Forensic, hospital and university laboratories sort dye-labelled DNA fragments by length, a few samples at a time, with no specialist operator. They need a bench-top genetic analyser that separates DNA in four fine silica capillaries under high voltage and reads the dyes by laser light. The user loads a sample plate, buffer, water and polymer, shuts the doors and starts the run from a computer. It runs unattended, day and night, in rooms at 18 to 30 °C. Existing dye kits, plates and capillaries must stay usable.

| Subject | Target or limit |
|---|---|
| Volume | 500 a year |
| Factory cost | at most €20,000, with its share of tooling |
| Size, doors shut | at most 820 wide, 600 deep, 900 mm high |
| Mass | at most 150 kg |
| Samples | four at once, from any part of a 96-well plate, 127.76 x 85.48 mm, pitch 9 mm |
| Capillaries | 0.36 mm outside, 0.05 mm bore; 360 ± 5 mm from sample to reading point |
| Separation voltage | 12 kV or more |
| Capillary temperature | any setting from 20 to 60 °C |
| Polymer | pressed in at 40 bar or more, 150 µL or more per stroke; bottle neck 13-425 |
| Buffer | 14 mL or more at each end |
| Dye excitation | 488 and 514.5 nm together |
| Mains | one 230 V, 16 A socket |
| Air blown out | at most 25 K above the room |
| Doors | open 100° or more; at most 20 N at the free edge |
| Spill | 100 mL at the loading place stays off mains parts |
| Safety | IEC 61010-1; class 1 under IEC 60825-1; opening any door removes high voltage, laser light and tray motion |

## Design

**What the brief loads**

Three loads shape the machine. The polymer needs 40 bar, so I design for 50. The separation needs 12 kV, so I take a 15 kV module and insulate for that. The two laser lines bring heat: an air-cooled argon laser gives both in one beam, but its supply draws 1500 W. Two solid-state lasers would run cooler, yet they need a combiner and must stay aligned to each other. I accept the heat and give it its own air path.

**A wall between wet and dry**

A steel bulkhead stands 140 mm behind the door seam. In front are the things a user touches: oven on the right, polymer pump on the left, sample tray below. Behind it are laser, camera and electronics. The laser measures 310 x 130 x 100 mm. Laid flat under the tray it would raise the 810 mm cabinet to 910; stood at one side it would widen 740 to 840. Both break the limits, so it goes behind the bulkhead.

Mains parts sit in a steel compartment of their own, with the supplies on 12.7 mm rails above the floor. A loose tray under the electrodes, just behind the loading place, holds about 270 mL, and floor and plinth have drain holes.

**Move the plate, not the capillaries**

A moving capillary head would flex the array and a 15 kV lead at every injection. I fix the electrodes and move the tray. Across, the four buffer and water reservoirs stand 92 mm apart; the plate needs only 72. Front to back, the last wells need 115 mm, but 186 brings the plate out from under the oven for loading. The tray drops 35 mm before it travels. Two springs press a stripper plate down to push the septum off the electrodes, with about 6 N each at first and 2 N at the end of their stroke.

All three axes and the pump share one pattern: folded steel bed, ball guide, NEMA 17 lead-screw motor and the same milled carriage. At 500 a year that gives 2000 carriages from one program, which serves the cost aim. Reach and cross use 8 mm lead for speed; lift and pump use 2 mm for force.

**Pressing polymer at 50 bar**

Bottled gas would need a regulator and could dissolve into the polymer, so a piston does the work. At 6 mm diameter and 8 mm stroke it moves 28.3 mm² x 8 mm = 226 µL and needs 5 N/mm² x 28.3 = 141 N; the drive is rated at 200 N, leaving 59 N for seal friction, still to be measured. A 10 mm piston would need 393 N. A 4 mm one would give only 100 µL.

The piston is ground zirconia, running in polyethylene seals. O-rings of 1.5 mm cord, squeezed by 20% in grooves 1.2 mm deep, press the seals onto the piston. The blocks are clear acrylic, milled and polished, so that bubbles show. Fittings are PEEK.

A valve shuts the way to the anode jar while the pump pushes. Pressure on its 4 mm bore gives 63 N and its spring 15 N, 78 N together. A 30 N solenoid on a 72:24 lever gives 90 N.

**Warm air, cold plate**

A room at 30 °C and a setting of 20 °C rule out a plain heater. A Peltier module both heats and cools an aluminium plate behind the capillaries, and two small fans stir the air. The worst heating case is about 0.18 m² x 5 W/m²K x 42 K = 38 W, against a 60 W module. A 95 °C cut-out guards the plate.

That plate is earthed and close to live electrodes. It is cut away above them and faced with PET film. The header's blade enters its socket inside a 62.5 mm plastic sleeve, which lengthens the surface path.

**Reading four bores at once**

A scanning head would add a fifth precise axis. Instead the capillaries lie in one row at 0.4 mm pitch, and a split beam runs along the row from above and below. Each beam has a turnable mirror and a lens on a screw slide. Fluorescence leaves backward through lens, filters and grating to a cooled camera. One black anodised aluminium block holds the cell, lenses and last mirrors at 50 °C. The array's tip and cell slide 12 mm sideways out of the polymer port, then lift out forward.

**Making 500 a year**

- *Cabinet and beds:* laser-cut, folded steel. Moulding the whole cabinet would need very large tools for 500 sets. Side and top skins are 1.21 mm to save mass, floor and door frame 4.76 mm for stiffness. Motor seats are milled square after folding, because a fold alone doesn't hold that angle.
- *Doors, front panel, oven, tray:* injection moulded. The bowed, stepped front can't be folded. They get 1° draft and rounded inside corners; the walls of doors and front panel are 4 mm, the oven's 3 mm.
- *Drip trays:* vacuum-formed, since their tools are cheap; 10° walls let them release.
- *Optics, blocks, fittings, the hot plate's grille:* milled or turned, with stock drill sizes and round inside corners.
- *Septa:* pressed silicone.

Bought: laser, camera, lenses, filters, guides, motors, supplies, fans, cabinet-door hinges, catches, high-voltage socket and capillaries.

**Order of assembly**

1. Plinth, floor and feet, then the three tray axes.
2. Bulkhead, well, supplies, controller and mains cover.
3. Optics, detection block and laser.
4. Valve, blocks, pump drive and tubes.
5. Oven, array, tray and oven door; the upper oven hinge is screwed on through the bulkhead.
6. Inner covers, front panel, door frame, outer panels and doors.

**Check against the brief**

| Target | Verdict |
|---|---|
| Size | met: 740 x 538 x 810 mm, over grips and breaker; limit 820 x 600 x 900 |
| Mass | to be tested by weighing; the floor alone is 0.50 x 0.71 m x 4.76 mm, 13 kg |
| Cost at 500 a year | not costed; parts and tools must be quoted before release; shared carriages, folded cabinet and formed trays serve it |
| Four samples, whole plate | met: the wells need 72 of 92 mm across, 115 of 186 mm front to back |
| Capillary length | met: 359 to 361 mm along the drawn paths, within 355 to 365 |
| Voltage | supply gives 15 kV; insulation to be tested |
| Temperature | to be tested; cooling to 20 °C in a 30 °C room must be worked out first |
| Polymer | volume met, 226 µL against 150; neck met, the cap has a 13-425 thread; 50 bar to be tested |
| Buffer | met: about 16 mL (14 needed) in the jar to its overflow, more in each reservoir |
| Excitation | met: the argon laser gives both lines |
| Existing supplies | plates fit, the nest is 128.4 x 86.2 mm; kits and capillaries to be tried |
| Unattended running | to be tested, day and night |
| Mains | met: 2000 W / 230 V = 8.7 A of 16 A |
| Air blown out | to be tested; at an estimated 225 m³/h, the laser supply's full 1500 W would warm it by 20 K and the other supply's 320 W by up to 4 K more, so the flow must first be worked out from the fan's curve |
| Doors | 120° in use, hinges allow 180°, 100° needed: met. Two 8 N catches come to about 15 N at the free edge; to be tested |
| Spill | to be tested; what misses the tray must find the floor drains |
| Safety | to be tested; both front doors and the oven door each work a two-channel switch, those of the front doors also cut pump and valve, and a grille covers the plate's hot part; the circuit by which they cut high voltage, laser and tray must still be drawn |

Weak spots still open:

- The valve has only 12 N in hand for friction and for sealing its seat; if it leaks at 50 bar, it needs a stronger solenoid.
- Acrylic is brittle, and it holds the pressure. Between the seal bore and the gland-screw holes the wall is about 4 mm; treated as a ring of that thickness it sees about 11 MPa, and cross channels raise stress at their mouths. The peak there, over years of strokes and at the 75 bar of full motor current, must be worked out before release. Every block needs a proof test. One could still burst in a user's face, so opening a front door also cuts the pump motor and the valve's solenoid: each channel of the door's switch holds in a relay on the controller board, and the two relays, not in the model yet, feed both in series. The valve then opens and lets the pressure off. Bubbles are therefore looked for without pressure, and it must be tested that shut doors hold the pieces.
- With the oven at its hottest, I estimate the plate at 81 °C beside the cut-out, which leaves 14 K before it trips. A hand changing the capillaries could be burnt there, so a polycarbonate grille stands in front of the plate's hot part. Its slots are 8 mm wide and the gap behind it is 7 mm, both too narrow for a finger; what it costs in air flow, and so out of those 14 K, is to be tested. Beyond its edges, and in the 16 mm hole that lets a longer array's comb through, a finger can still touch the plate's film, and the grille's four steel screws bring the plate's heat out to their heads. The plate is cooler at all these places, but whether it is cool enough is to be tested too; if it isn't, the grille must grow and get plastic screws.
- The laser turns three quarters of the mains power into heat; too little flow would call for a stronger exhaust fan.

design.py (build123d, millimetres) builds the pieces and their assembly, and ends with product, the parts list, where each made piece names the folder of its shop programs. Its other words: bodies: what moves as one, the first standing still; joins: how the copies of a body hold; joints: a tree, each at 0 in the pose drawn; stops: copies that meet at the end of a range; couples: gears, screws, belts and cables; followers: pushed along until they touch; springs: their two ends; cables: drawn only; order: each copy with the way it comes from, and how far; show: about six seconds of the product at work; in_place: wound, tied or threaded where it sits; yearly: how many are made in a year; spec: the ratings, loads, sizes and flows of such a product; fills: oil, gas, sand, potting or vacuum in a vessel, not drawn. Part 1 of 4:

FILE: design.py
"""Four-capillary DNA analyzer. x runs from the door seam to the back, y to the user's left, z up."""
from collections import namedtuple
from functools import cache
from itertools import pairwise
from math import atan2, cos, dist, pi, radians, sin, sqrt, tan

from build123d import *


X, Y, Z = Vector(1, 0, 0), Vector(0, 1, 0), Vector(0, 0, 1)
CUT, KEEP, HERE = Mode.SUBTRACT, Mode.INTERSECT, [Location()]
SIDES = LEFT, RIGHT = 1, -1


def facing(way, *points):
    """Places at these points, with z pointing that way."""
    return [Plane(point, z_dir=way).location for point in points]


def on(frame, places):
    return [frame * place for place in places]


def span(size, middle=0):
    return middle - size / 2, middle + size / 2


def grid(dx, dy, z=0, x=0):
    return [Pos(u, v, z) for u in span(dx, x) for v in span(dy)]


# Sheet gauges, moulded walls and thread pitches
SKIN, LINER, BACK, FRAME, HEAT_PLATE, HEAVY = 1.21, 1.52, 1.9, 2.28, 3.04, 4.76
FACED, FILM, WASHER = HEAVY - 0.4, 0.38, 1  # a flange milled square after folding; the heat plate's facing
EDGE_BREAK = 0.3  # brushed onto the cut edges of the outer panels
WALL, OVEN_WALL, PANE, DRAFT = 4, 3, 3, 1
COVE, THIN_COVE, RIB_ROOT = 1.5, 1, 0.8  # inside radii of the mouldings: between walls, between thin walls, and at ribs and bosses
SHUT_OFF = 3  # the lean of an open edge, where a mould's halves close on each other
PITCH = {3: 0.5, 4: 0.7, 6: 1}
TIGHT = {3: 2.98, 5: 4.97, 6: 5.97}  # reamed bores that grip a ground pin

# Cabinet; its datum lies on the bench, under the middle of the door seam
CABINET = Location()
WIDTH, DEPTH, HEIGHT, SKIRT, GAP = 740, 380, 810, 60, 3
HALF, CORNER, RETURN = WIDTH / 2, 9, 24
INSIDE_BACK = DEPTH - SKIN - BACK
PLINTH_X, PLINTH_Y, PLINTH_Z = (-124, INSIDE_BACK), span(714), 18
FEET = [Pos(x, y) for x in (-64, 336) for y in span(636)]
LINTEL, JAMB, BAY_Y = 779, 312, (-302, 165)
DECK, WELL_Z, WELL_FRONT, WELL_LEFT = 262, 215, -121, 34
HATCH_X, HATCH_Y = (-21, 92), (-211, -42)
SIDE_X, SIDE_Z = (48, 135), (272, 284)
BULKHEAD = 140
BEHIND = BULKHEAD + FRAME
STAY_X, STAY_Y, WELL_LEG = -122, span(670), Pos(-90, -134, SKIRT)
DRAINS = [Pos(120, -185), Pos(120, -60), Pos(250, -10)]  # spills leave through floor and plinth

# Doors and front panel
NOSE, FACE, BOW, BLEND = -152, -54, 5200, 8
NOSE_Z, LEDGE_Z, SEAM_Z, SPLIT, MEETING_GAP = 338, 366, 238, 41, 1.6
WINDOW = {LEFT: (154, 641), RIGHT: (-287, 412)}  # outer edge and top
GRIP_Z, RECESS_Z, RECESS = 290, 206, 16
HINGE_Z, HINGE_IN, LEAF = (440, 718), 14.5, GAP / 2 + SKIN
HINGES = [Pos(-GAP / 2, s * HALF, z) * Rot(90 - 90 * s, 0, 0) for s in SIDES for z in HINGE_Z]
DOOR_SWITCHES = facing(-X, *[(SKIN, s * (HALF - RETURN), 578) for s in SIDES])
CATCHES = [Pos(-1, SPLIT + s * 35, 792) for s in SIDES]
LOW_CATCH = Pos(NOSE + RECESS, SPLIT, 247)
STRIKES = {s: facing(X, (-3, SPLIT + s * 35, 792), (-5, s * (HALF - RETURN), 578), (NOSE + RECESS - 3, SPLIT + s * 15, LOW_CATCH.position.Z)) for s in SIDES}
KEY_Z, KEY_SEAT = 151, -132.4
POWER_KEY, TRAY_KEY = (301, 26), (204.5, 17)  # y and diameter
LAMP_Y, LAMP_Z = 259.5, (KEY_Z + 12.5, KEY_Z, KEY_Z - 12.5)
PINHOLE_Y, PINHOLE_Z = 239, (157, 143)
LIGHT_SWITCH = Pos(-141.8, -337, 221)
PANEL_BOARD, PANEL_BOARD_SIZE = Plane((STAY_X + 1.6, 252.5, KEY_Z), -Y, -X).location, (120, 50)
PANEL_BOARD_HOLES, PANEL_NETS = grid(67, 38), ("+5V", "GND", "RESET", "GREEN", "AMBER", "RED", "POWER", "TRAY", "BOOT")

# Linear axes: x runs along the lead screw from inside the bed's motor end, z up from its underside
BED_WIDTH, BED_END, SCREW_Z, AXIS_HEIGHT = 64, 52, 30, 52.5
MOTOR, MOTOR_LENGTH, MOTOR_HOLES = 42.3, 40, 31  # NEMA 17
CARRIAGE, CARRIAGE_HOLES, STOP_PIN, GUIDE_TOP = 44, 34, 70, HEAVY + 14
RAIL_GAP, RAIL_PITCH, HOLDER = 5, 40, 15
STATIONS, SPARE = 92, 2  # the tray's axes run on past its working places, which are taught
HEADROOM, DROP = 0.3, 35  # the lift stops before the wells' floors reach the tips; it drops to its home sensor
Drive = namedtuple("Drive", "name frame travel start lead")
DRIVES = REACH, CROSS, LIFT, PUMP = (
    Drive("Reach", Pos(98, -122, SKIRT), 186 + 2 * SPARE, 186 + SPARE, 8),
    Drive("Cross", Plane((321, -205, SKIRT + AXIS_HEIGHT), Y, Z).location, STATIONS + 2 * SPARE, SPARE, 8),
    Drive("Lift", Plane((321 + SCREW_Z, -168, SKIRT + 2 * AXIS_HEIGHT + FACED + STOP_PIN + 37), -Z, -X).location, 37, HEADROOM, 2),
    Drive("Pump", Plane((BULKHEAD, 61, 541), -Z, -X).location, 8, 0, 2))
CARRIAGES = [d.frame * Pos(STOP_PIN / 2 + d.start, 0) for d in DRIVES]
MOTORS = [d.frame * Plane((-FACED, 0, SCREW_Z), Y, X).location for d in DRIVES]
LEAD_NUTS = [c * Plane((CARRIAGE / 2, 0, SCREW_Z), Y, X).location for c in CARRIAGES]
SENSOR_X, SENSOR_Y = 30, -25.5
HOME_SENSORS = [d.frame * (Pos(d.travel + STOP_PIN - SENSOR_X, SENSOR_Y, HEAVY) * Rot(0, 0, 180) if d is LIFT else Pos(SENSOR_X, SENSOR_Y, HEAVY)) for d in DRIVES]

# Tray and its ware
ARRAY_X, WELL_PITCH = 80, 9
TRAY, TRAY_FLOOR = Pos(ARRAY_X, -168, 275), 3
RESERVOIR, RESERVOIR_SEAT, RESERVOIR_ROWS = (18, 72, 23.5), 21, (0, 21)
RESERVOIR_AT = [(x, s * STATIONS / 2) for x in RESERVOIR_ROWS for s in SIDES]
RESERVOIRS = [TRAY * Pos(x, y, RESERVOIR_SEAT) for x, y in RESERVOIR_AT]
PLATE, NEST = (127.76, 85.48, 16), (128.4, 86.2)  # SBS plate and nest
STACK_X, BASE_FOOT, BASE_RIM, RIM_Z, NEST_Z, MAT = 83, (130, 88), (134, 92), 21.5, 24, 1.5
STACK = TRAY * Pos(STACK_X, 0, TRAY_FLOOR) * Rot(0, 0, -90)  # across the tray, A1 at the back left: it comes out from under the oven
PLATE_KEY, BASE_KEY, BASE_TAB, SLIT = 6, 10, 16, 0.1  # corners cut at A1, the base's handles and the septa's slits
WELLS = list(GridLocations(WELL_PITCH, WELL_PITCH, 12, 8))
TIPS = [Pos(0, WELL_PITCH * (1.5 - k)) for k in range(4)]

# Pump block, about the piston; lower block, about the valve pin
BLOCK, LOWER, BLOCK_DEPTH = Pos(ARRAY_X, PUMP.frame.position.Y, 455), Pos(ARRAY_X, 84, 322), 32
PISTON, SEAL_BORE, TRAP_BORE, SEAL, TRAP_Z, ARRAY_Z, GLAND = 6, 12, 13, 4, -12, -21, 2.5
LEAD_IN = 0.5 / tan(radians(30))  # the length of a 60 degree cone for each millimetre of diameter
FERRULE_NOSE, TIP_COLLAR, ARRAY_DRAW = 2.2 * LEAD_IN, 1, 12  # cell, tip and knob slide to the right, clear of the port, then lift out forward
CHANNEL = 2  # wide enough for a drill to reach
PORT_DEPTH, TUBE = 8, 1.6  # M6 flat-bottomed ports
LUER_PORT, WASTE_PORT, INLET_PORT, ARRAY_PORT = facing(-X, (-16, 0, TRAP_Z)) + facing(Y, (0, 32, TRAP_Z)) + facing(-Z, (0, 0, -50)) + facing(-Y, (0, -32, ARRAY_Z))
OUTLET_PORT = Pos(0, -11, ARRAY_Z) * Rot(150, 0, 0) * Pos(0, 0, 22)
LOWER_PORT = Pos(0, 0, 6) * Rot(45, 0, 0) * Pos(0, 0, 20)
TUBE_NUTS = [BLOCK * OUTLET_PORT, LOWER * LOWER_PORT, BLOCK * INLET_PORT * Pos(0, 0, 12)]
MOUNTING_PINS = on(BLOCK, facing(-X, (16, 19, -27), (16, -19, -9)))
LOWER_HEIGHT, VALVE_SEAT, VALVE_LIFT, LEVER_Z = 24, (4, 6), 1, 37
LEVER_PIVOT, SOLENOID_X, ANODE = Pos(24, 0, 42) * Rot(90, 0, 0), 96, Pos(0, 8, LOWER_HEIGHT)
SOLENOID_STROKE, SOLENOID_SET = 3, 1.5  # it is screwed up until the valve shuts before its stroke ends, then locked
JAR_BORE = 28
BOTTLE = Pos(55, 146, 284) * Rot(20, 0, 0)
PUMP_COVER, KNOB_SHELF = Pos(BULKHEAD, 73, 456), Pos(86, 13, 352)

# Oven, drawn from the cabinet's datum; outlines are (y, z, corner radius)
OVEN_FACE, OVEN_FLOOR, OVEN_RIM, OVEN_PIN = 72, 104, 69, 5
OVEN = [(-74, 335, 6), (-74, 526, 2), (-2, 526, 6), (-2, 760, 6), (-286, 760, 6), (-286, 335, 6)]
CHAMBER = [(-85, 355, 6), (-85, 570, 40), (-22, 625, 30), (-22, 730, 40), (-252, 730, 50), (-252, 355, 30)]
OVEN_DOOR = [(-21, 330, 9), (-21, 497, 12), (-2, 516, 12), (-2, 747, 12), (-266, 747, 6), (-266, 710, 2), (-285, 710, 6), (-285, 374, 6), (-266, 374, 2), (-266, 330, 6)]
OVEN_HINGES = [Pos(56, -276, 711), Pos(56, -276, 374) * Rot(180, 0, 0)]
OVEN_LATCH = Plane((31, -49, 563), -Y, -X).location
HEAT_FACE = OVEN_FLOOR - HEAT_PLATE
PELTIER, SPACER, SINK, SINK_HEIGHT = Plane((OVEN_FLOOR, -172, 600), Y, X).location, 28, 80, 36
PROBES = [PELTIER * Pos(0, y) for y in span(90)]
BLOWERS = [Plane((HEAT_FACE, y, z), Y, -X).location for y, z in ((-75, 675), (-222, 392))]
AIR_PROBE = Plane((HEAT_FACE, -150, 450), z_dir=-X).location
HEAT_GRILLE, GRILLE_GAP, GRILLE_SHEET = PELTIER * Rot(180, 0, 0) * Pos(0, 0, HEAT_PLATE), 7, 2  # no finger fits into the gap
GRILLE_FEET = [Pos(-28, -64), Pos(40, -64), Pos(-68, 72), Pos(60, 72)]
OVEN_BUSHES = [*[b * Pos(0, -28) for b in BLOWERS], AIR_PROBE]
OVEN_SENSOR = Pos(OVEN_FACE + OVEN_WALL, -18, 590)

# Array
HEADER, HEADER_SIZE, CONTACT_Z, LID_Z = TRAY * Pos(0, STATIONS / 2, 60), (16, 72, 20), 10, 16
HEADER_LATCHES = facing(-X, (-8, -22, 5), (-8, 22, 5))
SOCKET, SLEEVE, SLEEVE_Z, BLADE = Plane((8, 0, CONTACT_Z + 0.4), Y, X).location, 7, (-2.5, 60), 2.8
STRIPPER_RODS, ROD, STRIPPER_Z, STRIPPER_TRAVEL = [Pos(15, y) for y in span(61)], 5, (-13.5, -7.5), 20
ELECTRODE, ELECTRODE_Z, CAPILLARY, ROW_PITCH = 0.9, (-31, 11.5), 0.36, 0.4
COMB, COMB_PITCH, LOOP_Y = Plane((HEAT_FACE, -177, 382), Z, -X).location, 2, -208  # 36 cm to the window
COMB_HOLES = [COMB, *facing(-X, *[(HEAT_FACE, y, z) for y, z in ((-150, 510), (-230, 560), (-230, 665), (-160, 680), (-215, 455))])]  # longer arrays have more combs
COMB_PEG = [(4.4, -4.2), (5.2, -3.5), (5.2, -3.3), (5.05, -3.1), (5.05, 0)]  # (diameter, z): a bead behind the heat plate, ramped both ways
COMB_SLIT, COMB_SLIT_Z = 1.6, (COMB_PEG[0][1], 5)  # two crossed slits part the peg into four springy prongs
STRIPPER_SPRING = dict(wire=0.6, outer=7, active_coils=20, free_length=48, fitted_length=12 - STRIPPER_Z[1])
VALVE_SPRING = dict(wire=0.8, outer=7, active_coils=5, free_length=14, fitted_length=10)

# Optics, about the detection window
CELL = Pos(ARRAY_X, -46, BLOCK.position.Z + ARRAY_Z)
BASE_THICKNESS, BEAM_Z, LASER_Z, BEAM_X, POST, POST_END = 12.7, 65, 105, 125, 12.7, 18
TOWER_X, TOWER_WIDTH = (BEHIND + BASE_THICKNESS - ARRAY_X, 141), 32
MIRRORS = [Plane(at, looks, out).location for at, looks, out in (
    ((0, 0, BEAM_Z), X, Z), ((0, 0, -BEAM_Z), X, -Z), ((BEAM_X, 0, LASER_Z), Y, Z), ((BEAM_X, 0, -BEAM_Z), -X, -Z))]
DIFFRACTION, CAMERA_SIZE, LENS, LASER_FEET = 20, 50, 30, (80, 330)
HOOD, HOOD_TUBE, HOOD_WALL = 8, 28.575, 1.6  # 1 1/8 inch tube
CAMERA = Pos(TOWER_X[1], 0) * Rot(0, 0, -DIFFRACTION)
CELL_SIZE, CELL_WINDOW, CELL_PIVOT = (20, 14), 5, Pos(-7, 0, -25.5) * Rot(90, 0, 0)
ROW_GROOVE, BEAM_GROOVE = 1.7, 2
INSULATOR, SHIELD_Y, CELL_PROBE = (55, BULKHEAD - ARRAY_X), (26, 50), Pos(8, -17, -BEAM_Z - POST_END)
LENS_SLIDES, LENS_SCREW, SLIDE_WEB = [Pos(0, 0, s * 48.5) for s in SIDES], Plane((-5, 9, 0), z_dir=-X).location, 3
CELL_MAGNET = Plane((-4, -9, 21), z_dir=-X).location

# Electrics
CONTROLLER, CONTROLLER_SIZE = Plane((BULKHEAD + 10, 225, 725), Y, X).location, (220, 130)
CONTROLLER_HOLES = grid(210, 120) + grid(70, 120)
MAINS_WALL, MAINS_ROOF, SUPPLY_X, SUPPLY_RAIL = WELL_LEFT - 0.5, 256, 262, 12.7  # all mains parts stand off the floor, in a compartment of their own
SUPPLIES = {"Laser supply": (Pos(SUPPLY_X, 255, SKIRT + SUPPLY_RAIL), (160, 150, 110)), "Power supply": (Pos(SUPPLY_X, 105, SKIRT + SUPPLY_RAIL), (160, 100, 50))}
SUPPLY_RAILS = [Pos(x, 55, SKIRT + SUPPLY_RAIL / 2) for x in span(172, SUPPLY_X)]
NETWORK = Plane((INSIDE_BACK - 0.5, -290, SKIRT + 30), Y, X).location
UNITS = {"Computer": (Pos(NETWORK.position.X - 35, NETWORK.position.Y, SKIRT) * Rot(0, 0, 90), (90, 70, 45)),
         "HV supply": (Plane((BEHIND, -295, 485), Z, X).location, (120, 70, 35)), "Mains relay": (Plane((BEHIND, 180, 215), Y, X).location, (50, 34, 48))}
INLET, BREAKER = (Plane((DEPTH - SKIN, y, 230), Y, X).location for y in (300, 230))
EXHAUST, LASER_X = Plane((INSIDE_BACK, 160, CELL.position.Z + LASER_Z), Y, -X).location, (TOWER_X[0] + 10, TOWER_X[0] + 110)
SUPPLY_FAN, EXHAUST_DEPTH, FAN_HOLES, GUARD = Plane((INSIDE_BACK, 265, 140), Y, -X).location, 38, 105, 1.6
INTAKES = [(PELTIER.position.Y, PELTIER.position.Z), (-60, 600), (-60, 725), (250, 725), (110, 140)]
EARTHS, BONDS = (Pos(345, 342, SKIRT), Pos(300, 44.5, SKIRT)), 8  # for the inlet alone, and for the bonding leads
EARTH_TABS = {name: facing(way, at)[0] for name, way, at in (
    ("Bulkhead", X, (BEHIND, 110, 160)), ("Rear panel", -X, (INSIDE_BACK, 20, 250)), ("Top panel", -Z, (300, 20, HEIGHT - SKIN)),
    ("Left panel", -Y, (260, HALF - SKIN, 300)), ("Right panel", Y, (260, SKIN - HALF, 370)))}
GROMMETS = facing(X, *[(BEHIND, y, z) for y, z in ((104, 555), (110, 366), (325, 310), (325, 645), (-325, 580), (-16, 645), (100, 790), (-46, 338), *[tuple(at.position)[1:] for at in OVEN_BUSHES])])
ROOF_GROMMETS, UMBILICAL = [Pos(x, y, MAINS_ROOF + FRAME) for x, y in ((200, 105), (260, 200), (300, 60))], Pos(230, 300, MAINS_ROOF + FRAME)
PLUGS = facing(-Y, (55, BAY_Y[1], 325), (55, BAY_Y[1], 430)) + facing(Y, (25, BAY_Y[0], 325))


def rail_holes(drive):
    length = drive.travel + STOP_PIN
    return on(Pos(length / 2, 0, HEAVY + 4), GridLocations(RAIL_PITCH, 0, (length + 15) // RAIL_PITCH, 1).local_locations)


CAP, BUTTON, SUNK, SET, HEX, TAPPING = "ISO4762 M", "ISO7380 M", "ISO10642 M", "ISO4026 M", "ISO4017 M", "TAPPING "
SCREWS = {  # kind, diameter, length, and the places under the heads; those of the axes, fans and optics get thread locker
    "Frame screw": (BUTTON, 4, 10, [Pos(20, s * y, SKIRT + HEAVY) for s in SIDES for y in (332, 347)]),
    "Bulkhead screw": (BUTTON, 4, 8, [Pos(158, y, SKIRT + FRAME) for y in (-322, 60, 190, 320)]),
    "Back screw": (BUTTON, 4, 8, facing(X, *[(DEPTH - SKIN, y, 42) for y in (-220, 0, 220)])),
    "Stay screw": (BUTTON, 4, 10, [Pos(STAY_X + x, y, SKIRT + HEAVY) for y in STAY_Y for x in (18, 38)]),
    "Leg screw": (BUTTON, 4, 8, [WELL_LEG * Pos(16, y, FRAME) for y in span(22)]),
    "Partition screw": (BUTTON, 4, 8, [Pos(x, MAINS_WALL - 16, SKIRT + FRAME) for x in (190, 340)]),
    "Roof screw": (BUTTON, 4, 8, facing(X, *[(BEHIND + FRAME, y, MAINS_ROOF + 15) for y in (215, 320)])),
    "Side screw": (BUTTON, 4, 6, facing(-X, *[(0, y, z) for y in span(712) for z in (327, 760)])),
    "Top screw": (BUTTON, 4, 6, facing(-X, *[(0, y, 789) for y in span(486)])),
    "Rear screw": (BUTTON, 4, 6, facing(X, *[(DEPTH, s * y, z) for s in SIDES for y, z in ((356, 120), (356, 720), (243, 789))])),
    "Cover screw": (BUTTON, 4, 6, facing(-X, *[(0, y, z) for y in span(670) for z in (327, 760)])),
    "Cover foot screw": (BUTTON, 4, 6, facing(-X, *[(BULKHEAD - SKIN, y, z) for y in (BAY_Y[0] - 13, BAY_Y[1] + 13) for z in (300, 645)])),
    "Well screw": (BUTTON, 4, 6, facing(-X, *[(BULKHEAD - LINER, y, 242) for y in (-318, 70, 280)])),
    "Panel screw": (TAPPING, 4.2, 16, facing(X, *[(STAY_X + HEAVY, y, z) for y in STAY_Y for z in (100, 190)])),
    "Panel board screw": (TAPPING, 2.9, 9.5, on(PANEL_BOARD * Rot(180, 0, 0), PANEL_BOARD_HOLES)),
    "Jamb screw": (SUNK, 4, 8, [p for h in HINGES for p in on(h, facing(-X, *[(0.2, -HINGE_IN, z) for z in span(46)]))]),
    "Leaf screw": (SUNK, 4, 12, [p for h in HINGES for p in on(h, facing(X, *[(-0.2, -HINGE_IN, z) for z in span(46)]))]),
    "Hinge block screw": (TAPPING, 4.2, 25, [p for h in HINGES for p in on(h, facing(X, *[(-LEAF - 6, y, z) for y in span(16, -20.5) for z in span(84)]))]),
    "Rail screw": (CAP, 4, 8, [p for d in DRIVES for p in on(d.frame, rail_holes(d))]),
    "Carriage screw": (CAP, 3, 8, [p for c in CARRIAGES for p in on(c, grid(15, 28, GUIDE_TOP + 4.5))]),
    "Nut screw": (CAP, 3, 8, [n * Pos(x, 0, 3.5) for n in LEAD_NUTS for x in span(16)]),
    "Motor screw": (HEX, 3, 8, [p for m in MOTORS for p in on(m, grid(MOTOR_HOLES, MOTOR_HOLES, FACED))]),
    "Sensor screw": (CAP, 3, 10, [s * Pos(0, 0, 6) for s in HOME_SENSORS]),
    "Reach bed screw": (BUTTON, 4, 10, on(REACH.frame, grid(220, CARRIAGE_HOLES, HEAVY, 130))),
    "Cross bed screw": (BUTTON, 4, 12, on(CARRIAGES[0], grid(CARRIAGE_HOLES, CARRIAGE_HOLES, AXIS_HEIGHT + HEAVY))),
    "Lift bed screw": (BUTTON, 4, 12, on(CARRIAGES[1], grid(CARRIAGE_HOLES, CARRIAGE_HOLES, AXIS_HEIGHT + FACED))),
    "Pump bed screw": (BUTTON, 4, 16, on(PUMP.frame, grid(62, CARRIAGE_HOLES, HEAVY, 39))),
    "Arm screw": (BUTTON, 4, 12, on(CARRIAGES[2], grid(CARRIAGE_HOLES, CARRIAGE_HOLES, AXIS_HEIGHT + FACED + WASHER))),
    "Holder screw": (BUTTON, 4, 20, on(CARRIAGES[3], grid(CARRIAGE_HOLES, CARRIAGE_HOLES, AXIS_HEIGHT + HOLDER))),
    "Tray screw": (BUTTON, 4, 8, on(TRAY, grid(64, 36, TRAY_FLOOR, STACK_X))),
    "Gland screw": (CAP, 4, 16, on(BLOCK, grid(17, 17, GLAND))),
    "Pump block screw": (CAP, 4, 40, [p * Pos(0, 0, BLOCK_DEPTH + WASHER) for p in MOUNTING_PINS]),
    "Lower block screw": (CAP, 4, 40, on(LOWER, facing(-X, *[(-BLOCK_DEPTH / 2 - WASHER, y, 6) for y in span(39)]))),
    "Valve mount screw": (BUTTON, 4, 12, on(LOWER, facing(X, *[(BEHIND + FRAME - ARRAY_X, y, 4) for y in span(44)]))),
    "Bottle holder screw": (BUTTON, 4, 12, on(BOTTLE, facing(X, *[(BEHIND - BOTTLE.position.X, y, 5) for y in span(16)]))),
    "Pump cover screw": (BUTTON, 4, 12, on(PUMP_COVER, facing(-X, *[(-2.5, y, z) for y in span(114) for z in (12, 122)]))),
    "Shelf screw": (BUTTON, 4, 8, on(KNOB_SHELF, facing(-X, *[(54 - FRAME, y, -16) for y in span(24)]))),
    "Oven screw": (BUTTON, 4, 8, facing(-X, *[(BULKHEAD - OVEN_WALL, y, z) for y, z in ((-40, 768), (-250, 768), (-293, 400), (6, 660))])),
    "Oven hinge screw": (BUTTON, 4, 10, [p for h in OVEN_HINGES for p in on(h, facing(X, (19, 0, 10), (19, 0, 26)))]),
    "Heat plate screw": (TAPPING, 4.2, 13, facing(-X, *[(HEAT_FACE, y, z) for y, z in ((-105, 480), (-235, 480), (-170, 712))])),
    "Spacer screw": (BUTTON, 4, 10, [PELTIER * Rot(180, 0, 0) * Pos(x, 0, HEAT_PLATE - FILM) for x in span(24)]),
    "Sink screw": (CAP, 4, 40, on(PELTIER * Rot(180, 0, 0), grid(56, 48, HEAT_PLATE - FILM))),
    "Sink fan screw": (CAP, 4, 35, on(PELTIER, grid(71.5, 71.5, SPACER + 4 + SINK_HEIGHT + 25))),
    "Blower screw": (CAP, 3, 20, [b * Pos(x, 0, z) for b, z in zip(BLOWERS, (17, 15)) for x in span(40)]),
    "Grille screw": (CAP, 3, 12, [HEAT_GRILLE * at * Pos(0, 0, GRILLE_GAP + GRILLE_SHEET) for at in GRILLE_FEET]),
    "Seat screw": (BUTTON, 4, 12, on(HEADER, facing(X, (27, -13, 12), (27, 13, 12)))),
    "Stripper screw": (CAP, 3, 8, [HEADER * at * Pos(0, 0, STRIPPER_Z[0] + 3.2) * Rot(180, 0, 0) for at in STRIPPER_RODS]),
    "Base screw": (BUTTON, 4, 10, facing(-X, *[(BULKHEAD, y, z) for y in (205, 325) for z in (395, 590)])),
    "Tower screw": (CAP, 4, 16, on(CELL, facing(-X, *[(TOWER_X[0] - 8, y, z) for y in span(18) for z in (-35, 95)]))),
    "Detector screw": (CAP, 4, 30, on(CELL, facing(X, *[(TOWER_X[0], y, z) for y in span(42) for z in span(90)]))),
    "Laser screw": (BUTTON, 4, 12, on(CELL, facing(X, *[(TOWER_X[0] + 4, y, z) for y in LASER_FEET for z in span(146, LASER_Z)]))),
    "Shutter screw": (CAP, 4, 16, on(CELL, facing(Y, *[(100, TOWER_WIDTH / 2 + 10, z) for z in span(20, LASER_Z)]))),
    "Bracket screw": (BUTTON, 4, 10, on(CELL, facing(-Y, *[(90, -TOWER_WIDTH / 2 - FRAME, z) for z in span(34)]))),
    "Camera screw": (BUTTON, 4, 8, on(CELL * CAMERA, facing(-Y, *[(x, -CAMERA_SIZE / 2 - FRAME, 0) for x in (60, 95)]))),
    "Optics set screw": (SET, 4, 8, on(CELL, facing(Y, (36, 23, 0)) + [facing(way, (m * Pos(0, 0, 13)).position + way * (POST / 2 + 8))[0] for m, way in zip(MIRRORS, (Y, Y, -Y, -Y))])),
    "Lens screw": (CAP, 3, 20, [CELL * at * LENS_SCREW for at in LENS_SLIDES]),
    "Slide set screw": (SET, 4, 8, [p for at in LENS_SLIDES for p in on(CELL * at, facing(Y, (-2, 23, 0)))]),
    "Shield screw": (CAP, 3, 30, on(CELL, facing(Y, *[(7.5, SHIELD_Y[1] - 3.5, z) for z in span(10)]))),
    "Controller screw": (CAP, 3, 8, on(CONTROLLER * Pos(0, 0, 1.6), CONTROLLER_HOLES)),
    "Supply screw": (BUTTON, 4, 20, [at * Pos(x, 0, 2) for at, size in SUPPLIES.values() for x in span(size[0] + 12)]),
    "Unit screw": (BUTTON, 4, 8, [at * Pos(x, 0, 2) for at, size in UNITS.values() for x in span(size[0] + 12)]),
    "Mains screw": (CAP, 3, 10, [at * Pos(x, 0, 3) for at in (INLET, BREAKER) for x in span(42)]),
    "Exhaust screw": (CAP, 4, 50, on(EXHAUST * Rot(180, 0, 0), grid(FAN_HOLES, FAN_HOLES, BACK + GUARD))),
    "Supply fan screw": (BUTTON, 4, 35, on(SUPPLY_FAN * Rot(180, 0, 0), grid(FAN_HOLES, FAN_HOLES, BACK))),
    "Earth screw": (BUTTON, 4, 6, [EARTHS[0] * Pos(0, 0, 1.5)]),
    "Bonding screw": (BUTTON, 4, 16, [EARTHS[1] * Pos(0, 0, 0.5 + BONDS)]),
}


def under(name, depth):
    return [at * Pos(0, 0, -depth) * Rot(180, 0, 0) for at in SCREWS[name][3]]


CLINCH, CLINCH_NUTS = 5.4, {  # in sheet too thin to tap
    "Plinth": under("Back screw", BACK + FRAME),
    "Rear panel": under("Rear screw", SKIN + BACK),
    "Bulkhead": under("Unit screw", 2 + FRAME)[2:] + [at for name, t in (("Roof", FRAME), ("Cover foot", SKIN), ("Well", LINER), ("Shelf", FRAME), ("Oven", OVEN_WALL)) for at in under(f"{name} screw", t + FRAME)],
}


# ---- Features that the pieces share

def outline(points, grow=0):
    """A closed sketch; a third number rounds that corner."""
    with BuildSketch() as sketch:
        Polygon(*[p[:2] for p in points], align=None)
        for radius in {r for p in points for r in p[2:] if r}:
            fillet([v for v in sketch.vertices() for p in points if p[2:] == (radius,) and dist(p[:2], (v.X, v.Y)) < 1e-4], radius)
        if grow:
            offset(amount=grow, kind=Kind.INTERSECTION)
    return sketch.face()


def rect(us, vs, radius=0):
    (u0, u1), (v0, v1) = sorted(us), sorted(vs)
    return [(u0, v0, radius), (u1, v0, radius), (u1, v1, radius), (u0, v1, radius)]


def keyed(length, width, cut, radius):
    """A rectangle whose corner at A1 is cut off."""
    *corners, (u, v, _) = rect(span(length), span(width), radius)
    return [*corners, (u + cut, v, radius), (u, v - cut, radius)]


def prism(axis, points, start, end, mode=Mode.ADD, taper=0, grow=0, radii=(0, 0)):
    """Extrudes an outline along x (y, z), y (x, z) or z (x, y); it narrows by the taper on the way, and the radii round its start and its end."""
    plane, way = {"x": (Plane.YZ, X), "y": (Plane.XZ, Y), "z": (Plane.XY, Z)}[axis]
    way, face = way * (1 if end > start else -1), Pos(way * start) * (plane * outline(points, grow))
    body = Solid.extrude(face, way * abs(end - start))
    if taper:
        body = body.draft(body.faces().sort_by(Axis((0, 0, 0), way))[1:-1], Plane(face.center(), z_dir=way), taper)
    for k, radius in zip((0, -1), radii):
        if radius:
            body = body.fillet(radius, body.faces().sort_by(Axis((0, 0, 0), way))[k].edges())
    add(body, mode=mode)


def block(xs, ys, zs, mode=Mode.ADD):
    with Locations((sum(xs) / 2, sum(ys) / 2, sum(zs) / 2)):
        Box(*[abs(b - a) for a, b in (xs, ys, zs)], mode=mode)


def rounds(places, d, zs, mode=Mode.ADD, taper=0):
    """A cylinder between two heights at each place; with a taper, d is its size at the top."""
    height = abs(zs[1] - zs[0])
    with Locations(*[p * Pos(0, 0, sum(zs) / 2) for p in places]):
        if taper:
            Cone(d / 2 + height * tan(radians(taper)), d / 2, height, mode=mode)
        else:
            Cylinder(d / 2, height, mode=mode)


def holes(places, d, depth):
    rounds(places, d, (-depth, 0), CUT)


def cored(places, d, depth):
    rounds(places, d, (-depth, 0), CUT, -0.5)


def spanner_flats(across, zs):
    for s in SIDES:
        block(span(20), (s * across / 2, s * 10), zs, CUT)


def turned(*profile, places=HERE, mode=Mode.ADD):
    """Revolves a closed profile of (diameter, z)."""
    body = Solid.revolve(Plane.XZ * outline([(d / 2, *rest) for d, *rest in profile]), 360, Axis.Z)
    add([at * body for at in places], mode=mode)


def folded(axis, path, start, end, t, radius=0):
    """A bent sheet whose metal lies to the left of the path."""
    points, radius, near, far = [Vector(p) for p in path], radius or t, [], []
    left = [Z.cross(b - a).normalized() for a, b in pairwise(points)]
    for p, m, n in zip(points, [left[0], *left], [*left, left[-1]]):
        q, turn = p + (m + n) * t / (1 + m.dot(n)), round(m.cross(n).Z, 6)
        near.append((p.X, p.Y, turn and radius + t * (turn > 0)))
        far.append((q.X, q.Y, turn and radius + t * (turn < 0)))
    prism(axis, near + far[::-1], start, end)


def broken(sheet, t):
    """Breaks the cut edges of a folded sheet on both sides; its round holes stay square."""
    cut = sheet.faces().filter_by(lambda f: f.area < t * f.outer_wire().length / 2)
    rim = set(cut.edges()) & set((sheet.faces() - cut).edges())
    return sheet.chamfer(EDGE_BREAK, None, [e for e in sheet.edges() if e in rim and not e.is_closed])


def seats(name, frame=CABINET):
    return on(frame.inverse(), SCREWS[name][3])


def drilled(*names, frame=CABINET):
    """Clearance holes for these screws."""
    for name in names:
        _, d, length, _ = SCREWS[name]
        holes(seats(name, frame), 4.5 if d > 3 else 3.4, length + 1)


def threaded(places, d, depth):
    core, floor = d - PITCH[d], -depth - 2 * PITCH[d]
    turned((0, 0), (d, 0), (d, -depth), (core, -depth), (core, floor), (0, floor), places=places, mode=CUT)


def tapped(*names, frame=CABINET):
    """Tapped holes for these screws, running on past their tips."""
    for name in names:
        _, d, length, _ = SCREWS[name]
        threaded(seats(name, frame), d, length + 2 * PITCH[d])


def ring(d, length, bore=0):
    with BuildPart() as p:
        rounds(HERE, d, (0, length))
        if bore:
            rounds(HERE, bore, (0, length), CUT)
    return p.part


# ---- Cabinet

def plinth():
    (front, back), (right, left), top = PLINTH_X, PLINTH_Y, SKIRT - HEAVY
    with BuildPart() as p:
        folded("y", [(front, top), (front, PLINTH_Z), (back, PLINTH_Z), (back, top)], right + 5, left - 5, FRAME)
        folded("x", [(right, top), (right, PLINTH_Z), (left, PLINTH_Z), (left, top)], front + 5, back - 5, FRAME)
        for y in (right, left - FRAME):  # the sides close the corners
            prism("y", rect(PLINTH_X, (PLINTH_Z + 6, top)), y, y + FRAME)
        for x in (front, back - FRAME):
            block((x, x + FRAME), (right + FRAME + 0.4, left - FRAME - 0.4), (PLINTH_Z + 6, top))
        rounds(FEET, 11, (0, SKIRT), CUT)
        rounds(DRAINS, 8, (0, SKIRT), CUT)
        holes(CLINCH_NUTS["Plinth"], CLINCH, FRAME)
    return p.part


def make_plinth():
    return broken(plinth(), FRAME)


def make_floor():
    with BuildPart() as p:
        block(PLINTH_X, PLINTH_Y, (SKIRT - HEAVY, SKIRT))
        rounds(DRAINS, 8, (0, SKIRT), CUT)
        tapped("Frame screw", "Bulkhead screw", "Leg screw", "Partition screw", "Stay screw", "Reach bed screw", "Supply screw", "Unit screw", "Earth screw", "Bonding screw")
    return p.part


def make_door_frame():
    edge, top = HALF - 4, HEIGHT - 4
    with BuildPart() as p:
        prism("x", [(-edge, SKIRT + 12), (edge, SKIRT + 12), (edge, top, 6), (-edge, top, 6)], SKIN, SKIN + HEAVY)
        block((0, 8), span(2 * JAMB + 24), (0, LINTEL), CUT)
        for s in SIDES:
            folded("z", [(SKIN, s * (JAMB + 20)), (SKIN, s * JAMB), (30, s * JAMB)][::s], SKIRT + 18, LINTEL - 6, HEAVY)
            folded("y", [(SKIN, SKIRT + 20), (SKIN, SKIRT), (30, SKIRT)], s * (JAMB + 12), s * PLINTH_Y[1], HEAVY)
            for z in HINGE_Z:
                block((0, 8), (s * (HALF - 22), s * HALF), span(33, z), CUT)
        catch_windows(28, 14)
        holes(DOOR_SWITCHES, 8, HEAVY)
        drilled("Frame screw")
        tapped("Side screw", "Top screw", "Cover screw", "Jamb screw")
    return p.part


def catch_windows(width, height):
    with Locations(*CATCHES):
        Box(16, width, height, mode=CUT)


def oven_passages(lead=8):
    """Ways to the back for the heat sink, the leads and the high voltage."""
    with Locations(PELTIER):
        Box(SINK + 10, SINK + 40, 100, mode=CUT)
    holes(OVEN_BUSHES, lead, 50)
    rounds([HEADER * SOCKET], 12.5, (0, 60), CUT)


def make_bulkhead():
    top, edge = HEIGHT - SKIN, 350
    with BuildPart() as p:
        folded("y", [(168, top), (BULKHEAD, top), (BULKHEAD, SKIRT), (168, SKIRT)], 5 - edge, edge - 5, FRAME)
        folded("z", [(168, edge), (BULKHEAD, edge), (BULKHEAD, -edge), (168, -edge)], SKIRT + 5, top - 5, FRAME)
        prism("x", rect((BAY_Y[0], WELL_LEFT), (0, 326), 5), 130, 170, CUT)  # the autosampler passes here
        prism("x", rect(span(8, LOWER.position.Y), span(22, (LOWER * LEVER_PIVOT).position.Z), 2), 130, 150, CUT)
        light_ways(CELL)
        oven_passages()
        holes(MOUNTING_PINS, 6.6, 50)
        holes(on(CONTROLLER, CONTROLLER_HOLES), 4.2, 12)
        holes(GROMMETS, 12, FRAME)
        rounds(seats("Oven hinge screw")[:2], 10, (0, BEHIND - OVEN_FACE), CUT)  # the upper oven hinge is screwed on through these
        drilled("Bulkhead screw", "Pump bed screw", "Valve mount screw", "Bottle holder screw", "Pump cover screw", "Base screw", "Detector screw")
        holes(CLINCH_NUTS["Bulkhead"], CLINCH, FRAME)
    return p.part


def rear_panel():
    with BuildPart() as p:
        for shape in (rect(span(WIDTH - 10), (SKIRT, HEIGHT - 5), 2), rect(span(480), (32, SKIRT + 10), 5)):
            prism("x", shape, INSIDE_BACK, INSIDE_BACK + BACK)
        with BuildSketch(Plane.YZ.offset(DEPTH)):
            with Locations((EXHAUST.position.Y, EXHAUST.position.Z)):
                Circle(58)
            with Locations((SUPPLY_FAN.position.Y, SUPPLY_FAN.position.Z), *INTAKES):
                with GridLocations(32, 7, 3, 16):
                    SlotOverall(29, 5)
            with Locations(*[(at.position.Y, at.position.Z) for at in (INLET, BREAKER)]):
                RectangleRounded(33, 25, 1)
            with Locations((NETWORK.position.Y, NETWORK.position.Z)):
                RectangleRounded(20, 18, 1)
        extrude(amount=-5, mode=CUT)
        drilled("Back screw", "Mains screw", "Exhaust screw", "Supply fan screw")
        holes(CLINCH_NUTS["Rear panel"], CLINCH, BACK)
    return p.part


def make_rear_panel():
    with BuildPart() as p:
        add(rear_panel())
        inside, outside = p.faces().filter_by(Plane.YZ).sort_by(Axis.X)
        chamfer(inside.outer_wire().edges() + outside.edges().filter_by(lambda e: not e.is_closed or e.radius > CLINCH), EDGE_BREAK)
    return p.part


def make_mains_cover():  # shuts the mains off from the user's bay and leads their cooling air
    with BuildPart() as p:
        folded("x", [(MAINS_WALL - 26, SKIRT), (MAINS_WALL, SKIRT), (MAINS_WALL, MAINS_ROOF), (HALF - 3, MAINS_ROOF)], BULKHEAD + 8, INSIDE_BACK - 1, FRAME)
        folded("y", [(BEHIND, MAINS_ROOF + 23), (BEHIND, MAINS_ROOF), (160, MAINS_ROOF)], MAINS_WALL + 8, 343, FRAME)
        block((BULKHEAD - 2, 160), (MAINS_WALL - FRAME, MAINS_WALL), (SKIRT + 7, MAINS_ROOF - 5))
        block((BULKHEAD, 170), (346, HALF), span(10, MAINS_ROOF), CUT)
        holes(ROOF_GROMMETS, 12, FRAME)
        holes([UMBILICAL], 16, FRAME)
        drilled("Partition screw", "Roof screw")
    return p.part


def make_supply_rail():  # keeps the supplies above a spill
    with BuildPart() as p:
        block(span(SUPPLY_RAIL), (0, 275), span(SUPPLY_RAIL))
        drilled("Supply screw", frame=SUPPLY_RAILS[0])
    return p.part


def make_exhaust_duct():  # takes the laser's hot air to the fan: 225 m3/h, 18 K warmer
    length = round(INSIDE_BACK - EXHAUST_DEPTH - 1 - ARRAY_X - LASER_X[1])
    with BuildPart() as p:
        for axis in "xy":
            folded(axis, [(-64, length), (-64, 0), (64, 0), (64, length)], *span(122), SKIN)
        for y in (-64, 64 - SKIN):  # two sides close the corners
            block(span(124.6), (y, y + SKIN), (4, length))
        rounds(HERE, 114, (0, SKIN), CUT)
        rounds(grid(FAN_HOLES, FAN_HOLES), 4.5, (0, SKIN), CUT)
    return p.part


def side_panel(s):
    outer, inner = s * HALF, s * (HALF - RETURN)
    with BuildPart() as p:
        folded("z", [(DEPTH, inner), (DEPTH, outer), (0, outer), (0, inner)][::s], SKIRT + 3, HEIGHT - CORNER - 1, SKIN)
        folded("x", [(outer - 20 * s, SKIRT), (outer, SKIRT), (outer, SKIRT + 20)][::s], 2.6, DEPTH - 4, SKIN)  # a return onto the floor, for lifting hands
        block((0, 32), (inner, s * (PLINTH_Y[1] + 0.5)), span(4, SKIRT), CUT)
        folded("x", [(outer, LINTEL), (outer, HEIGHT), (inner, HEIGHT)][::s], 2.6, DEPTH - 2.6, SKIN, CORNER - SKIN)
        for x in (0, DEPTH - SKIN):  # the flanges rise to close the corners
            prism("x", [(inner, LINTEL), (outer - 4 * s, LINTEL), (outer - 4 * s, HEIGHT, 6), (inner, HEIGHT)], x, x + SKIN)
        for z in HINGE_Z:
            block((0, SKIN), (inner, outer - 7 * s), span(64, z), CUT)
        rounds(DOOR_SWITCHES, 9, (0, SKIN), CUT)
        drilled("Side screw", "Rear screw")
    return p.part


def make_left_panel():
    return broken(side_panel(LEFT), SKIN)


def make_right_panel():
    return broken(side_panel(RIGHT), SKIN)


def top_panel():
    with BuildPart() as p:
        folded("y", [(DEPTH, LINTEL), (DEPTH, HEIGHT), (0, HEIGHT), (0, LINTEL)], *span(WIDTH - 2 * RETURN - 1), SKIN)
        catch_windows(31, 17)
        drilled("Top screw", "Rear screw")
    return p.part


def make_top_panel():
    return broken(top_panel(), SKIN)


def inner_cover(path):
    with BuildPart() as p:
        folded("z", path, DECK + 1, LINTEL - 1, SKIN)
        rounds(DOOR_SWITCHES, 9, (0, SKIN), CUT)
        holes(PLUGS, 22, SKIN)
        drilled("Cover screw", "Cover foot screw")
    return p.part


def make_left_cover():
    return inner_cover([(0, HALF - RETURN - 1), (0, 197), (32, BAY_Y[1]), (BULKHEAD, BAY_Y[1]), (BULKHEAD, BAY_Y[1] + 22)])


def make_right_cover():
    return inner_cover([(BULKHEAD, BAY_Y[0] - 22), (BULKHEAD, BAY_Y[0]), (0, BAY_Y[0]), (0, RETURN + 1 - HALF)])


def make_side_channel():  # on the bay's right wall, beside the tray
    wall, edge, (low, high) = BAY_Y[0], BAY_Y[0] + 18, SIDE_Z
    with BuildPart() as p:
        folded("x", [(wall, high), (wall, low), (edge, low), (edge, low + 7)], SIDE_X[0] + 3.5, SIDE_X[1], SKIN)
        folded("y", [(SIDE_X[0], high), (SIDE_X[0], low), (SIDE_X[0] + 10, low)], wall + 3, edge - 3, SKIN)
    return p.part


def make_well():
    right, left, rim, back = BAY_Y[0] - LINER, WELL_LEFT + LINER, DECK - 7, BULKHEAD - 3.5
    with BuildPart() as p:
        folded("x", [(right, rim), (right, WELL_Z), (left, WELL_Z), (left, DECK - LINER), (305, DECK - LINER)], WELL_FRONT + 2, back, LINER)
        block((WELL_FRONT, 0), (0, HALF), (rim, DECK), CUT)
        folded("y", [(WELL_FRONT - LINER, rim), (WELL_FRONT - LINER, WELL_Z), (-100, WELL_Z)], right + 3.5, left - 3.5, LINER)
        folded("y", [(BULKHEAD, 232), (BULKHEAD, DECK), (120, DECK)], 50, 305, LINER)
        folded("z", [(BULKHEAD, -328), (BULKHEAD, BAY_Y[0]), (120, BAY_Y[0])], WELL_Z + 14, rim, LINER)
        prism("z", rect((HATCH_X[0], 150), HATCH_Y, 4), WELL_Z - 1, WELL_Z + 3, CUT)
        drilled("Well screw")
    return p.part


def make_well_leg():
    with BuildPart() as p:
        folded("y", [(-20, WELL_Z - SKIRT - FRAME), (0, WELL_Z - SKIRT - FRAME), (0, 0), (26, 0)], *span(40), FRAME)
        drilled("Leg screw", frame=WELL_LEG)
    return p.part


def make_panel_stay():
    with BuildPart() as p:
        folded("y", [(0, 140), (0, 0), (48, 0)], *span(30), HEAVY)
        drilled("Stay screw", "Panel screw", frame=Pos(STAY_X, STAY_Y[0], SKIRT))
    return p.part


DRIP_WALL, DRIP_RIM, DRIP_DRAFT = 1.3, 5, 10
PUMP_DRIP, KNOB_DRIP, WELL_DRIP = (100, 112, 12), (44, 44, 10), (110, 168, 16)


def drip_form(size, inset, rim):
    """What fills a drip tray from above, out to the edge of its rim."""
    with BuildPart() as p:
        prism("z", rect(span(size[0]), span(size[1]), 10), size[2] + inset, inset, taper=DRIP_DRAFT, grow=-inset)
        fillet(p.edges().group_by(Axis.Z)[0], 4 - inset)
        prism("z", rect(span(size[0]), span(size[1]), 5), size[2] + inset, size[2] + 10, grow=rim)
    return p.part


def drip_tray(size):
    with BuildPart() as p:
        add(drip_form(size, 0, DRIP_RIM))
        add(drip_form(size, DRIP_WALL, 2 * DRIP_RIM), mode=CUT)
    return p.part


def make_pump_drip_tray():
    return drip_tray(PUMP_DRIP)


def make_knob_drip_tray():
    return drip_tray(KNOB_DRIP)


def make_well_drip_tray():
    return drip_tray(WELL_DRIP)


def make_drip_shelf():
    with BuildPart() as p:
        folded("y", [(54, -23), (54, 0), (-24, 0)], *span(44), FRAME)
        drilled("Shelf screw", frame=KNOB_SHELF)
    return p.part


# ---- Doors and front panel

def bowed(y):
    """How far the front falls back at y."""
    return BOW - sqrt(BOW**2 - y**2)


@cache
def front(inset):
    """All that lies deeper than the inset behind the bowed, stepped front."""
    half, axis = pi / 4 - atan2(LEDGE_Z - NOSE_Z, FACE - NOSE) / 2, Axis((NOSE + BOW, 0, 0), Z)
    nose, ledge = (Vector(x + inset, z - inset * tan(half)) for x, z in ((NOSE, NOSE_Z), (FACE, LEDGE_Z)))
    slope, low, high = (ledge - nose).normalized(), max(BLEND - inset, 1) * tan(half), (BLEND + inset) * tan(half)
    with BuildPart() as p:
        with BuildSketch(Plane(Pos(axis.position) * Rot(0, 0, -5) * Pos(-axis.position) * Plane.XZ.location)):
            with BuildLine():
                lower = Bezier(nose - Y * low, nose, nose + slope * low, weights=[1, cos(half), 1])
                upper = Bezier(ledge - slope * high, ledge, ledge + Y * high, weights=[1, cos(half), 1])
                Line(lower @ 1, upper @ 0)
                Polyline(upper @ 1, (ledge.X, 900), (60, 900), (60, 0), (nose.X, 0), lower @ 0)
            make_face()
        revolve(axis=axis, revolution_arc=10)
    return p.part


@cache
def hull(bottom, top, inset):
    with BuildPart() as p:
        prism("x", rect(span(WIDTH), (bottom, top)), -GAP, NOSE - 5, taper=DRAFT, grow=-inset)
        fillet(p.edges().group_by(Axis.X)[1], CORNER - inset)
        add(front(inset), mode=KEEP)
        fillet(p.edges(Select.NEW), COVE + WALL - inset)
    return p.part


def patch(points, depth, taper=-0.5, grow=0, radius=0):
    """All inside an outline that lies less than this depth behind the front; the radius rounds its floor."""
    with BuildPart() as p:
        prism("x", points, -GAP, NOSE - 5, taper=taper, grow=grow)
        add(front(depth), mode=CUT)
        if radius:
            fillet(p.edges(Select.NEW), radius)
    return p.part


def trim_door(s):
    """Cuts the meeting edge and the lower edge."""
    prism("x", rect((SPLIT + s * MEETING_GAP / 2, s * 400), (0, 900)), 0, NOSE - 5, KEEP, taper=0.5)
    prism("x", rect(span(900), (0, SEAM_Z + GAP / 2)), 0, NOSE - 5, CUT, taper=DRAFT)


REBATE = {s: rect((SPLIT - s * 20, edge), (200, top)) for s, (edge, top) in WINDOW.items()}


def door(s):
    edge, top = WINDOW[s]
    hinge_bosses = [at * Pos(0, 0, -15) for at in seats("Hinge block screw")]
    with BuildPart() as room:
        add(hull(150, HEIGHT, WALL))
        add(patch(REBATE[s], PANE + WALL, grow=PANE), mode=CUT)
        fillet(room.edges(Select.NEW), COVE)
        add(patch(rect((SPLIT - s * 10, SPLIT + s * 4), (190, 850)), 14), mode=CUT)  # stile
        fillet(room.edges(Select.NEW), RIB_ROOT)
        add(patch(rect(span(1.6, s * 235), (430, 850)), 12) + patch(rect((s * 235, s * 380), span(1.6, 615)), 11), mode=CUT)  # ribs
        fillet(room.edges(Select.NEW), RIB_ROOT)
        rounds(hinge_bosses, 9, (-20, 0), CUT, DRAFT)
        fillet(room.edges(Select.NEW), RIB_ROOT)
        rounds(STRIKES[s], 10, (-55, 0), CUT, 0.5)
        fillet(room.edges(Select.NEW), RIB_ROOT)
    with BuildPart() as p:
        add(hull(150, HEIGHT, 0))
        add(room.part, mode=CUT)
        add(patch(REBATE[s], PANE, grow=RIB_ROOT / 2, radius=RIB_ROOT), mode=CUT)
        add(patch(rect((SPLIT + s * 10, edge - s * 9), (GRIP_Z + 8, top - 9), 5), 10), mode=CUT)
        trim_door(s)
        cored(hinge_bosses, 3.4, 12.5)
        for at, inside in zip(STRIKES[s], (FACE + WALL, FACE + WALL, NOSE + PANE + WALL)):
            cored([at], 6.1, at.position.X - inside - bowed(at.position.Y))
    return p.part


def make_left_door():
    return door(LEFT)


def make_right_door():
    return door(RIGHT)

def window(s):
    edge, top = WINDOW[s]
    with BuildPart() as p:
        add(patch(rect((SPLIT, edge), (GRIP_Z + 0.5, top)), PANE, taper=0))
        add(front(0), mode=KEEP)
        trim_door(s)
    return p.part


def make_left_window():
    return window(LEFT)


def make_right_window():
    return window(RIGHT)


def grip(s):
    with BuildPart() as p:
        prism("x", rect((SPLIT + s * 2, WINDOW[s][0] + s), (SEAM_Z - 1, GRIP_Z)), NOSE + 12, NOSE - 5, taper=DRAFT)
        add(front(PANE), mode=CUT)
        add(front(-1), mode=KEEP)
    return p.part


def make_left_grip():
    return grip(LEFT)


def make_right_grip():
    return grip(RIGHT)


def make_hinge_block():
    with BuildPart() as p:
        prism("x", rect((-35, -6), span(104), 5), -LEAF, -LEAF - 21)
        prism("x", rect((-23, 10), span(36), 3.5), -LEAF, -19, CUT)
        drilled("Hinge block screw", frame=HINGES[0])
        rounds(seats("Hinge block screw", HINGES[0])[:4], 9, (0, 6), CUT)
        tapped("Leaf screw", frame=HINGES[0])
    return p.part


def make_strike():
    with BuildPart() as p:
        turned((0, -5), (5.3, -5), (5.9, -4.7), (5.9, 0), (14, 0), (14, 1.7), (13.4, 2), (0, 2))
    return p.part


def apron(inset):
    """The front panel's body: a raised deck that the doors close round, and a finger recess under the grips."""
    with BuildPart() as deck:
        prism("x", rect(span(WIDTH - 14), (180, DECK), 8), -GAP, NOSE, taper=DRAFT, grow=-inset)
        add(front(RECESS + inset), mode=KEEP)
        fillet(deck.edges(Select.NEW), COVE + WALL - inset)
    with BuildPart() as p:
        add(hull(SKIRT, SEAM_Z - GAP / 2, inset))
        prism("x", rect((WINDOW[RIGHT][0] + 2, WINDOW[LEFT][0] - 2), (RECESS_Z + 2, 300), 8), -GAP, NOSE - 5, CUT, -DRAFT, inset)
        fillet(p.edges(Select.NEW).filter_by_position(Axis.X, NOSE, -2 * GAP), COVE if inset else 2 * COVE)
        add(deck.part)
        fillet(p.edges(Select.NEW), COVE + inset)
    return p.part


NOTCH_LEAN = 7  # over 3 degrees, as the mould's halves close on each other along these edges
NOTCHES = [([(0, BAY_Y[0]), (0, WELL_LEFT), (WELL_FRONT, WELL_LEFT - NOTCH_LEAN, 3), (WELL_FRONT, -279, 3)], 245, 280),  # over the well
           ([(0, -360), (0, 360), (-126, 360 - NOTCH_LEAN, 2), (-126, NOTCH_LEAN - 360, 2)], 42, 72)]  # round the stays


def make_front_panel():
    bosses = [at * Pos(0, 0, -HEAVY) for at in seats("Panel screw")], [at * Pos(0, 0, -1.6) for at in seats("Panel board screw")]
    with BuildPart() as room:
        add(apron(WALL))
        for places, d in zip(bosses, (9, 6.5)):
            rounds(places, d, (-25, 0), CUT, 0.5)
            fillet(room.edges(Select.NEW), RIB_ROOT)
        for y, d in (POWER_KEY, TRAY_KEY):
            rounds(facing(X, (KEY_SEAT, y, KEY_Z)), d + 5, (-15, 0), CUT, DRAFT)
            fillet(room.edges(Select.NEW), RIB_ROOT)
    with BuildPart() as p:
        add(apron(0))
        add(room.part, mode=CUT)
        for notch in NOTCHES:
            prism("z", *notch, CUT)
        cored(bosses[0], 3.4, 14)
        cored(bosses[1], 2.4, 18)
        for y, d in (POWER_KEY, TRAY_KEY):
            rounds(facing(X, (KEY_SEAT, y, KEY_Z)), d, (-20, 0), CUT, 0.5)
        for z in LAMP_Z:
            block((NOSE, -135), span(12.3, LAMP_Y), span(6.3, z + 0.15), CUT)
        for z, d in zip(PINHOLE_Z, (4, 2.5)):
            holes(facing(X, (-135, PINHOLE_Y, z)), d, 20)
        prism("x", rect(span(38, SPLIT), span(12, LOW_CATCH.position.Z), 5.9), -140, -130, CUT)
        prism("x", rect(span(27, LIGHT_SWITCH.position.Y), span(10, LIGHT_SWITCH.position.Z)), NOSE, -130, CUT)
    return p.part


def key(y, d):
    top = round(STAY_X - 5 - NOSE - bowed(y) + 1.5)
    with BuildPart() as p:
        turned((0, 0), (6, 0), (6, 3), (d + 2, 3), (d + 2, 5), (d - 0.4, 5), (d - 0.4, top - 0.8), (d - 2, top), (0, top))
    return p.part


def make_power_button():
    return key(*POWER_KEY)


def make_tray_button():
    return key(*TRAY_KEY)


def make_light_guide():
    with BuildPart() as p:
        block((0, 21.5), span(12), span(6))
    return p.part


def board(size, places):
    with BuildPart() as p:
        block(span(size[0]), span(size[1]), (0, 1.6))
        rounds(places, 3.2, (0, 1.6), CUT)
    return p.part


def make_panel_board():
    return board(PANEL_BOARD_SIZE, PANEL_BOARD_HOLES)


def make_controller_board():
    return board(CONTROLLER_SIZE, CONTROLLER_HOLES)


# ---- Autosampler

def bed(drive, flange=FACED):  # the motor's seat and the lift's foot are faced square to the rail's seat
    length = drive.travel + STOP_PIN
    with BuildPart() as p:
        folded("y", [(-HEAVY, BED_END), (-HEAVY, 0), (length + HEAVY, 0), (length + HEAVY, BED_END)], *span(BED_WIDTH), HEAVY)
        block((-flange, length + (flange if drive is LIFT else HEAVY)), span(BED_WIDTH), (0, BED_END), KEEP)
        for s in SIDES if drive is PUMP else ():  # room for the gland's screws
            block((length, length + HEAVY), (s * 4, s * BED_WIDTH), (BED_END - 8, BED_END), CUT)
        holes(facing(X, (0, 0, SCREW_Z)), 22.5, HEAVY)
        drilled(f"{drive.name} bed screw", "Motor screw", frame=drive.frame)
        holes(rail_holes(drive), 4, 10)
        holes(on(drive.frame.inverse(), HOME_SENSORS), 3, HEAVY)
    return p.part


def make_reach_bed():
    return bed(REACH)


def make_cross_bed():
    return bed(CROSS)


def make_lift_bed():
    return bed(LIFT)


def make_pump_bed():
    return bed(PUMP)


STOP_PIN_AT = Plane((-STOP_PIN / 2, 0, 47), z_dir=X).location


def make_carriage():
    with BuildPart() as p:
        prism("z", rect(span(CARRIAGE), span(CARRIAGE), 2), GUIDE_TOP, AXIS_HEIGHT)
        holes(facing(X, (CARRIAGE / 2, 0, SCREW_Z)), 10.5, CARRIAGE)
        rounds([STOP_PIN_AT], TIGHT[6], (0, STOP_PIN), CUT)
        drilled("Carriage screw", frame=CARRIAGES[0])
        rounds(seats("Carriage screw", CARRIAGES[0])[:4], 6.5, (0, AXIS_HEIGHT), CUT)
        tapped("Nut screw", "Cross bed screw", frame=CARRIAGES[0])
    return p.part
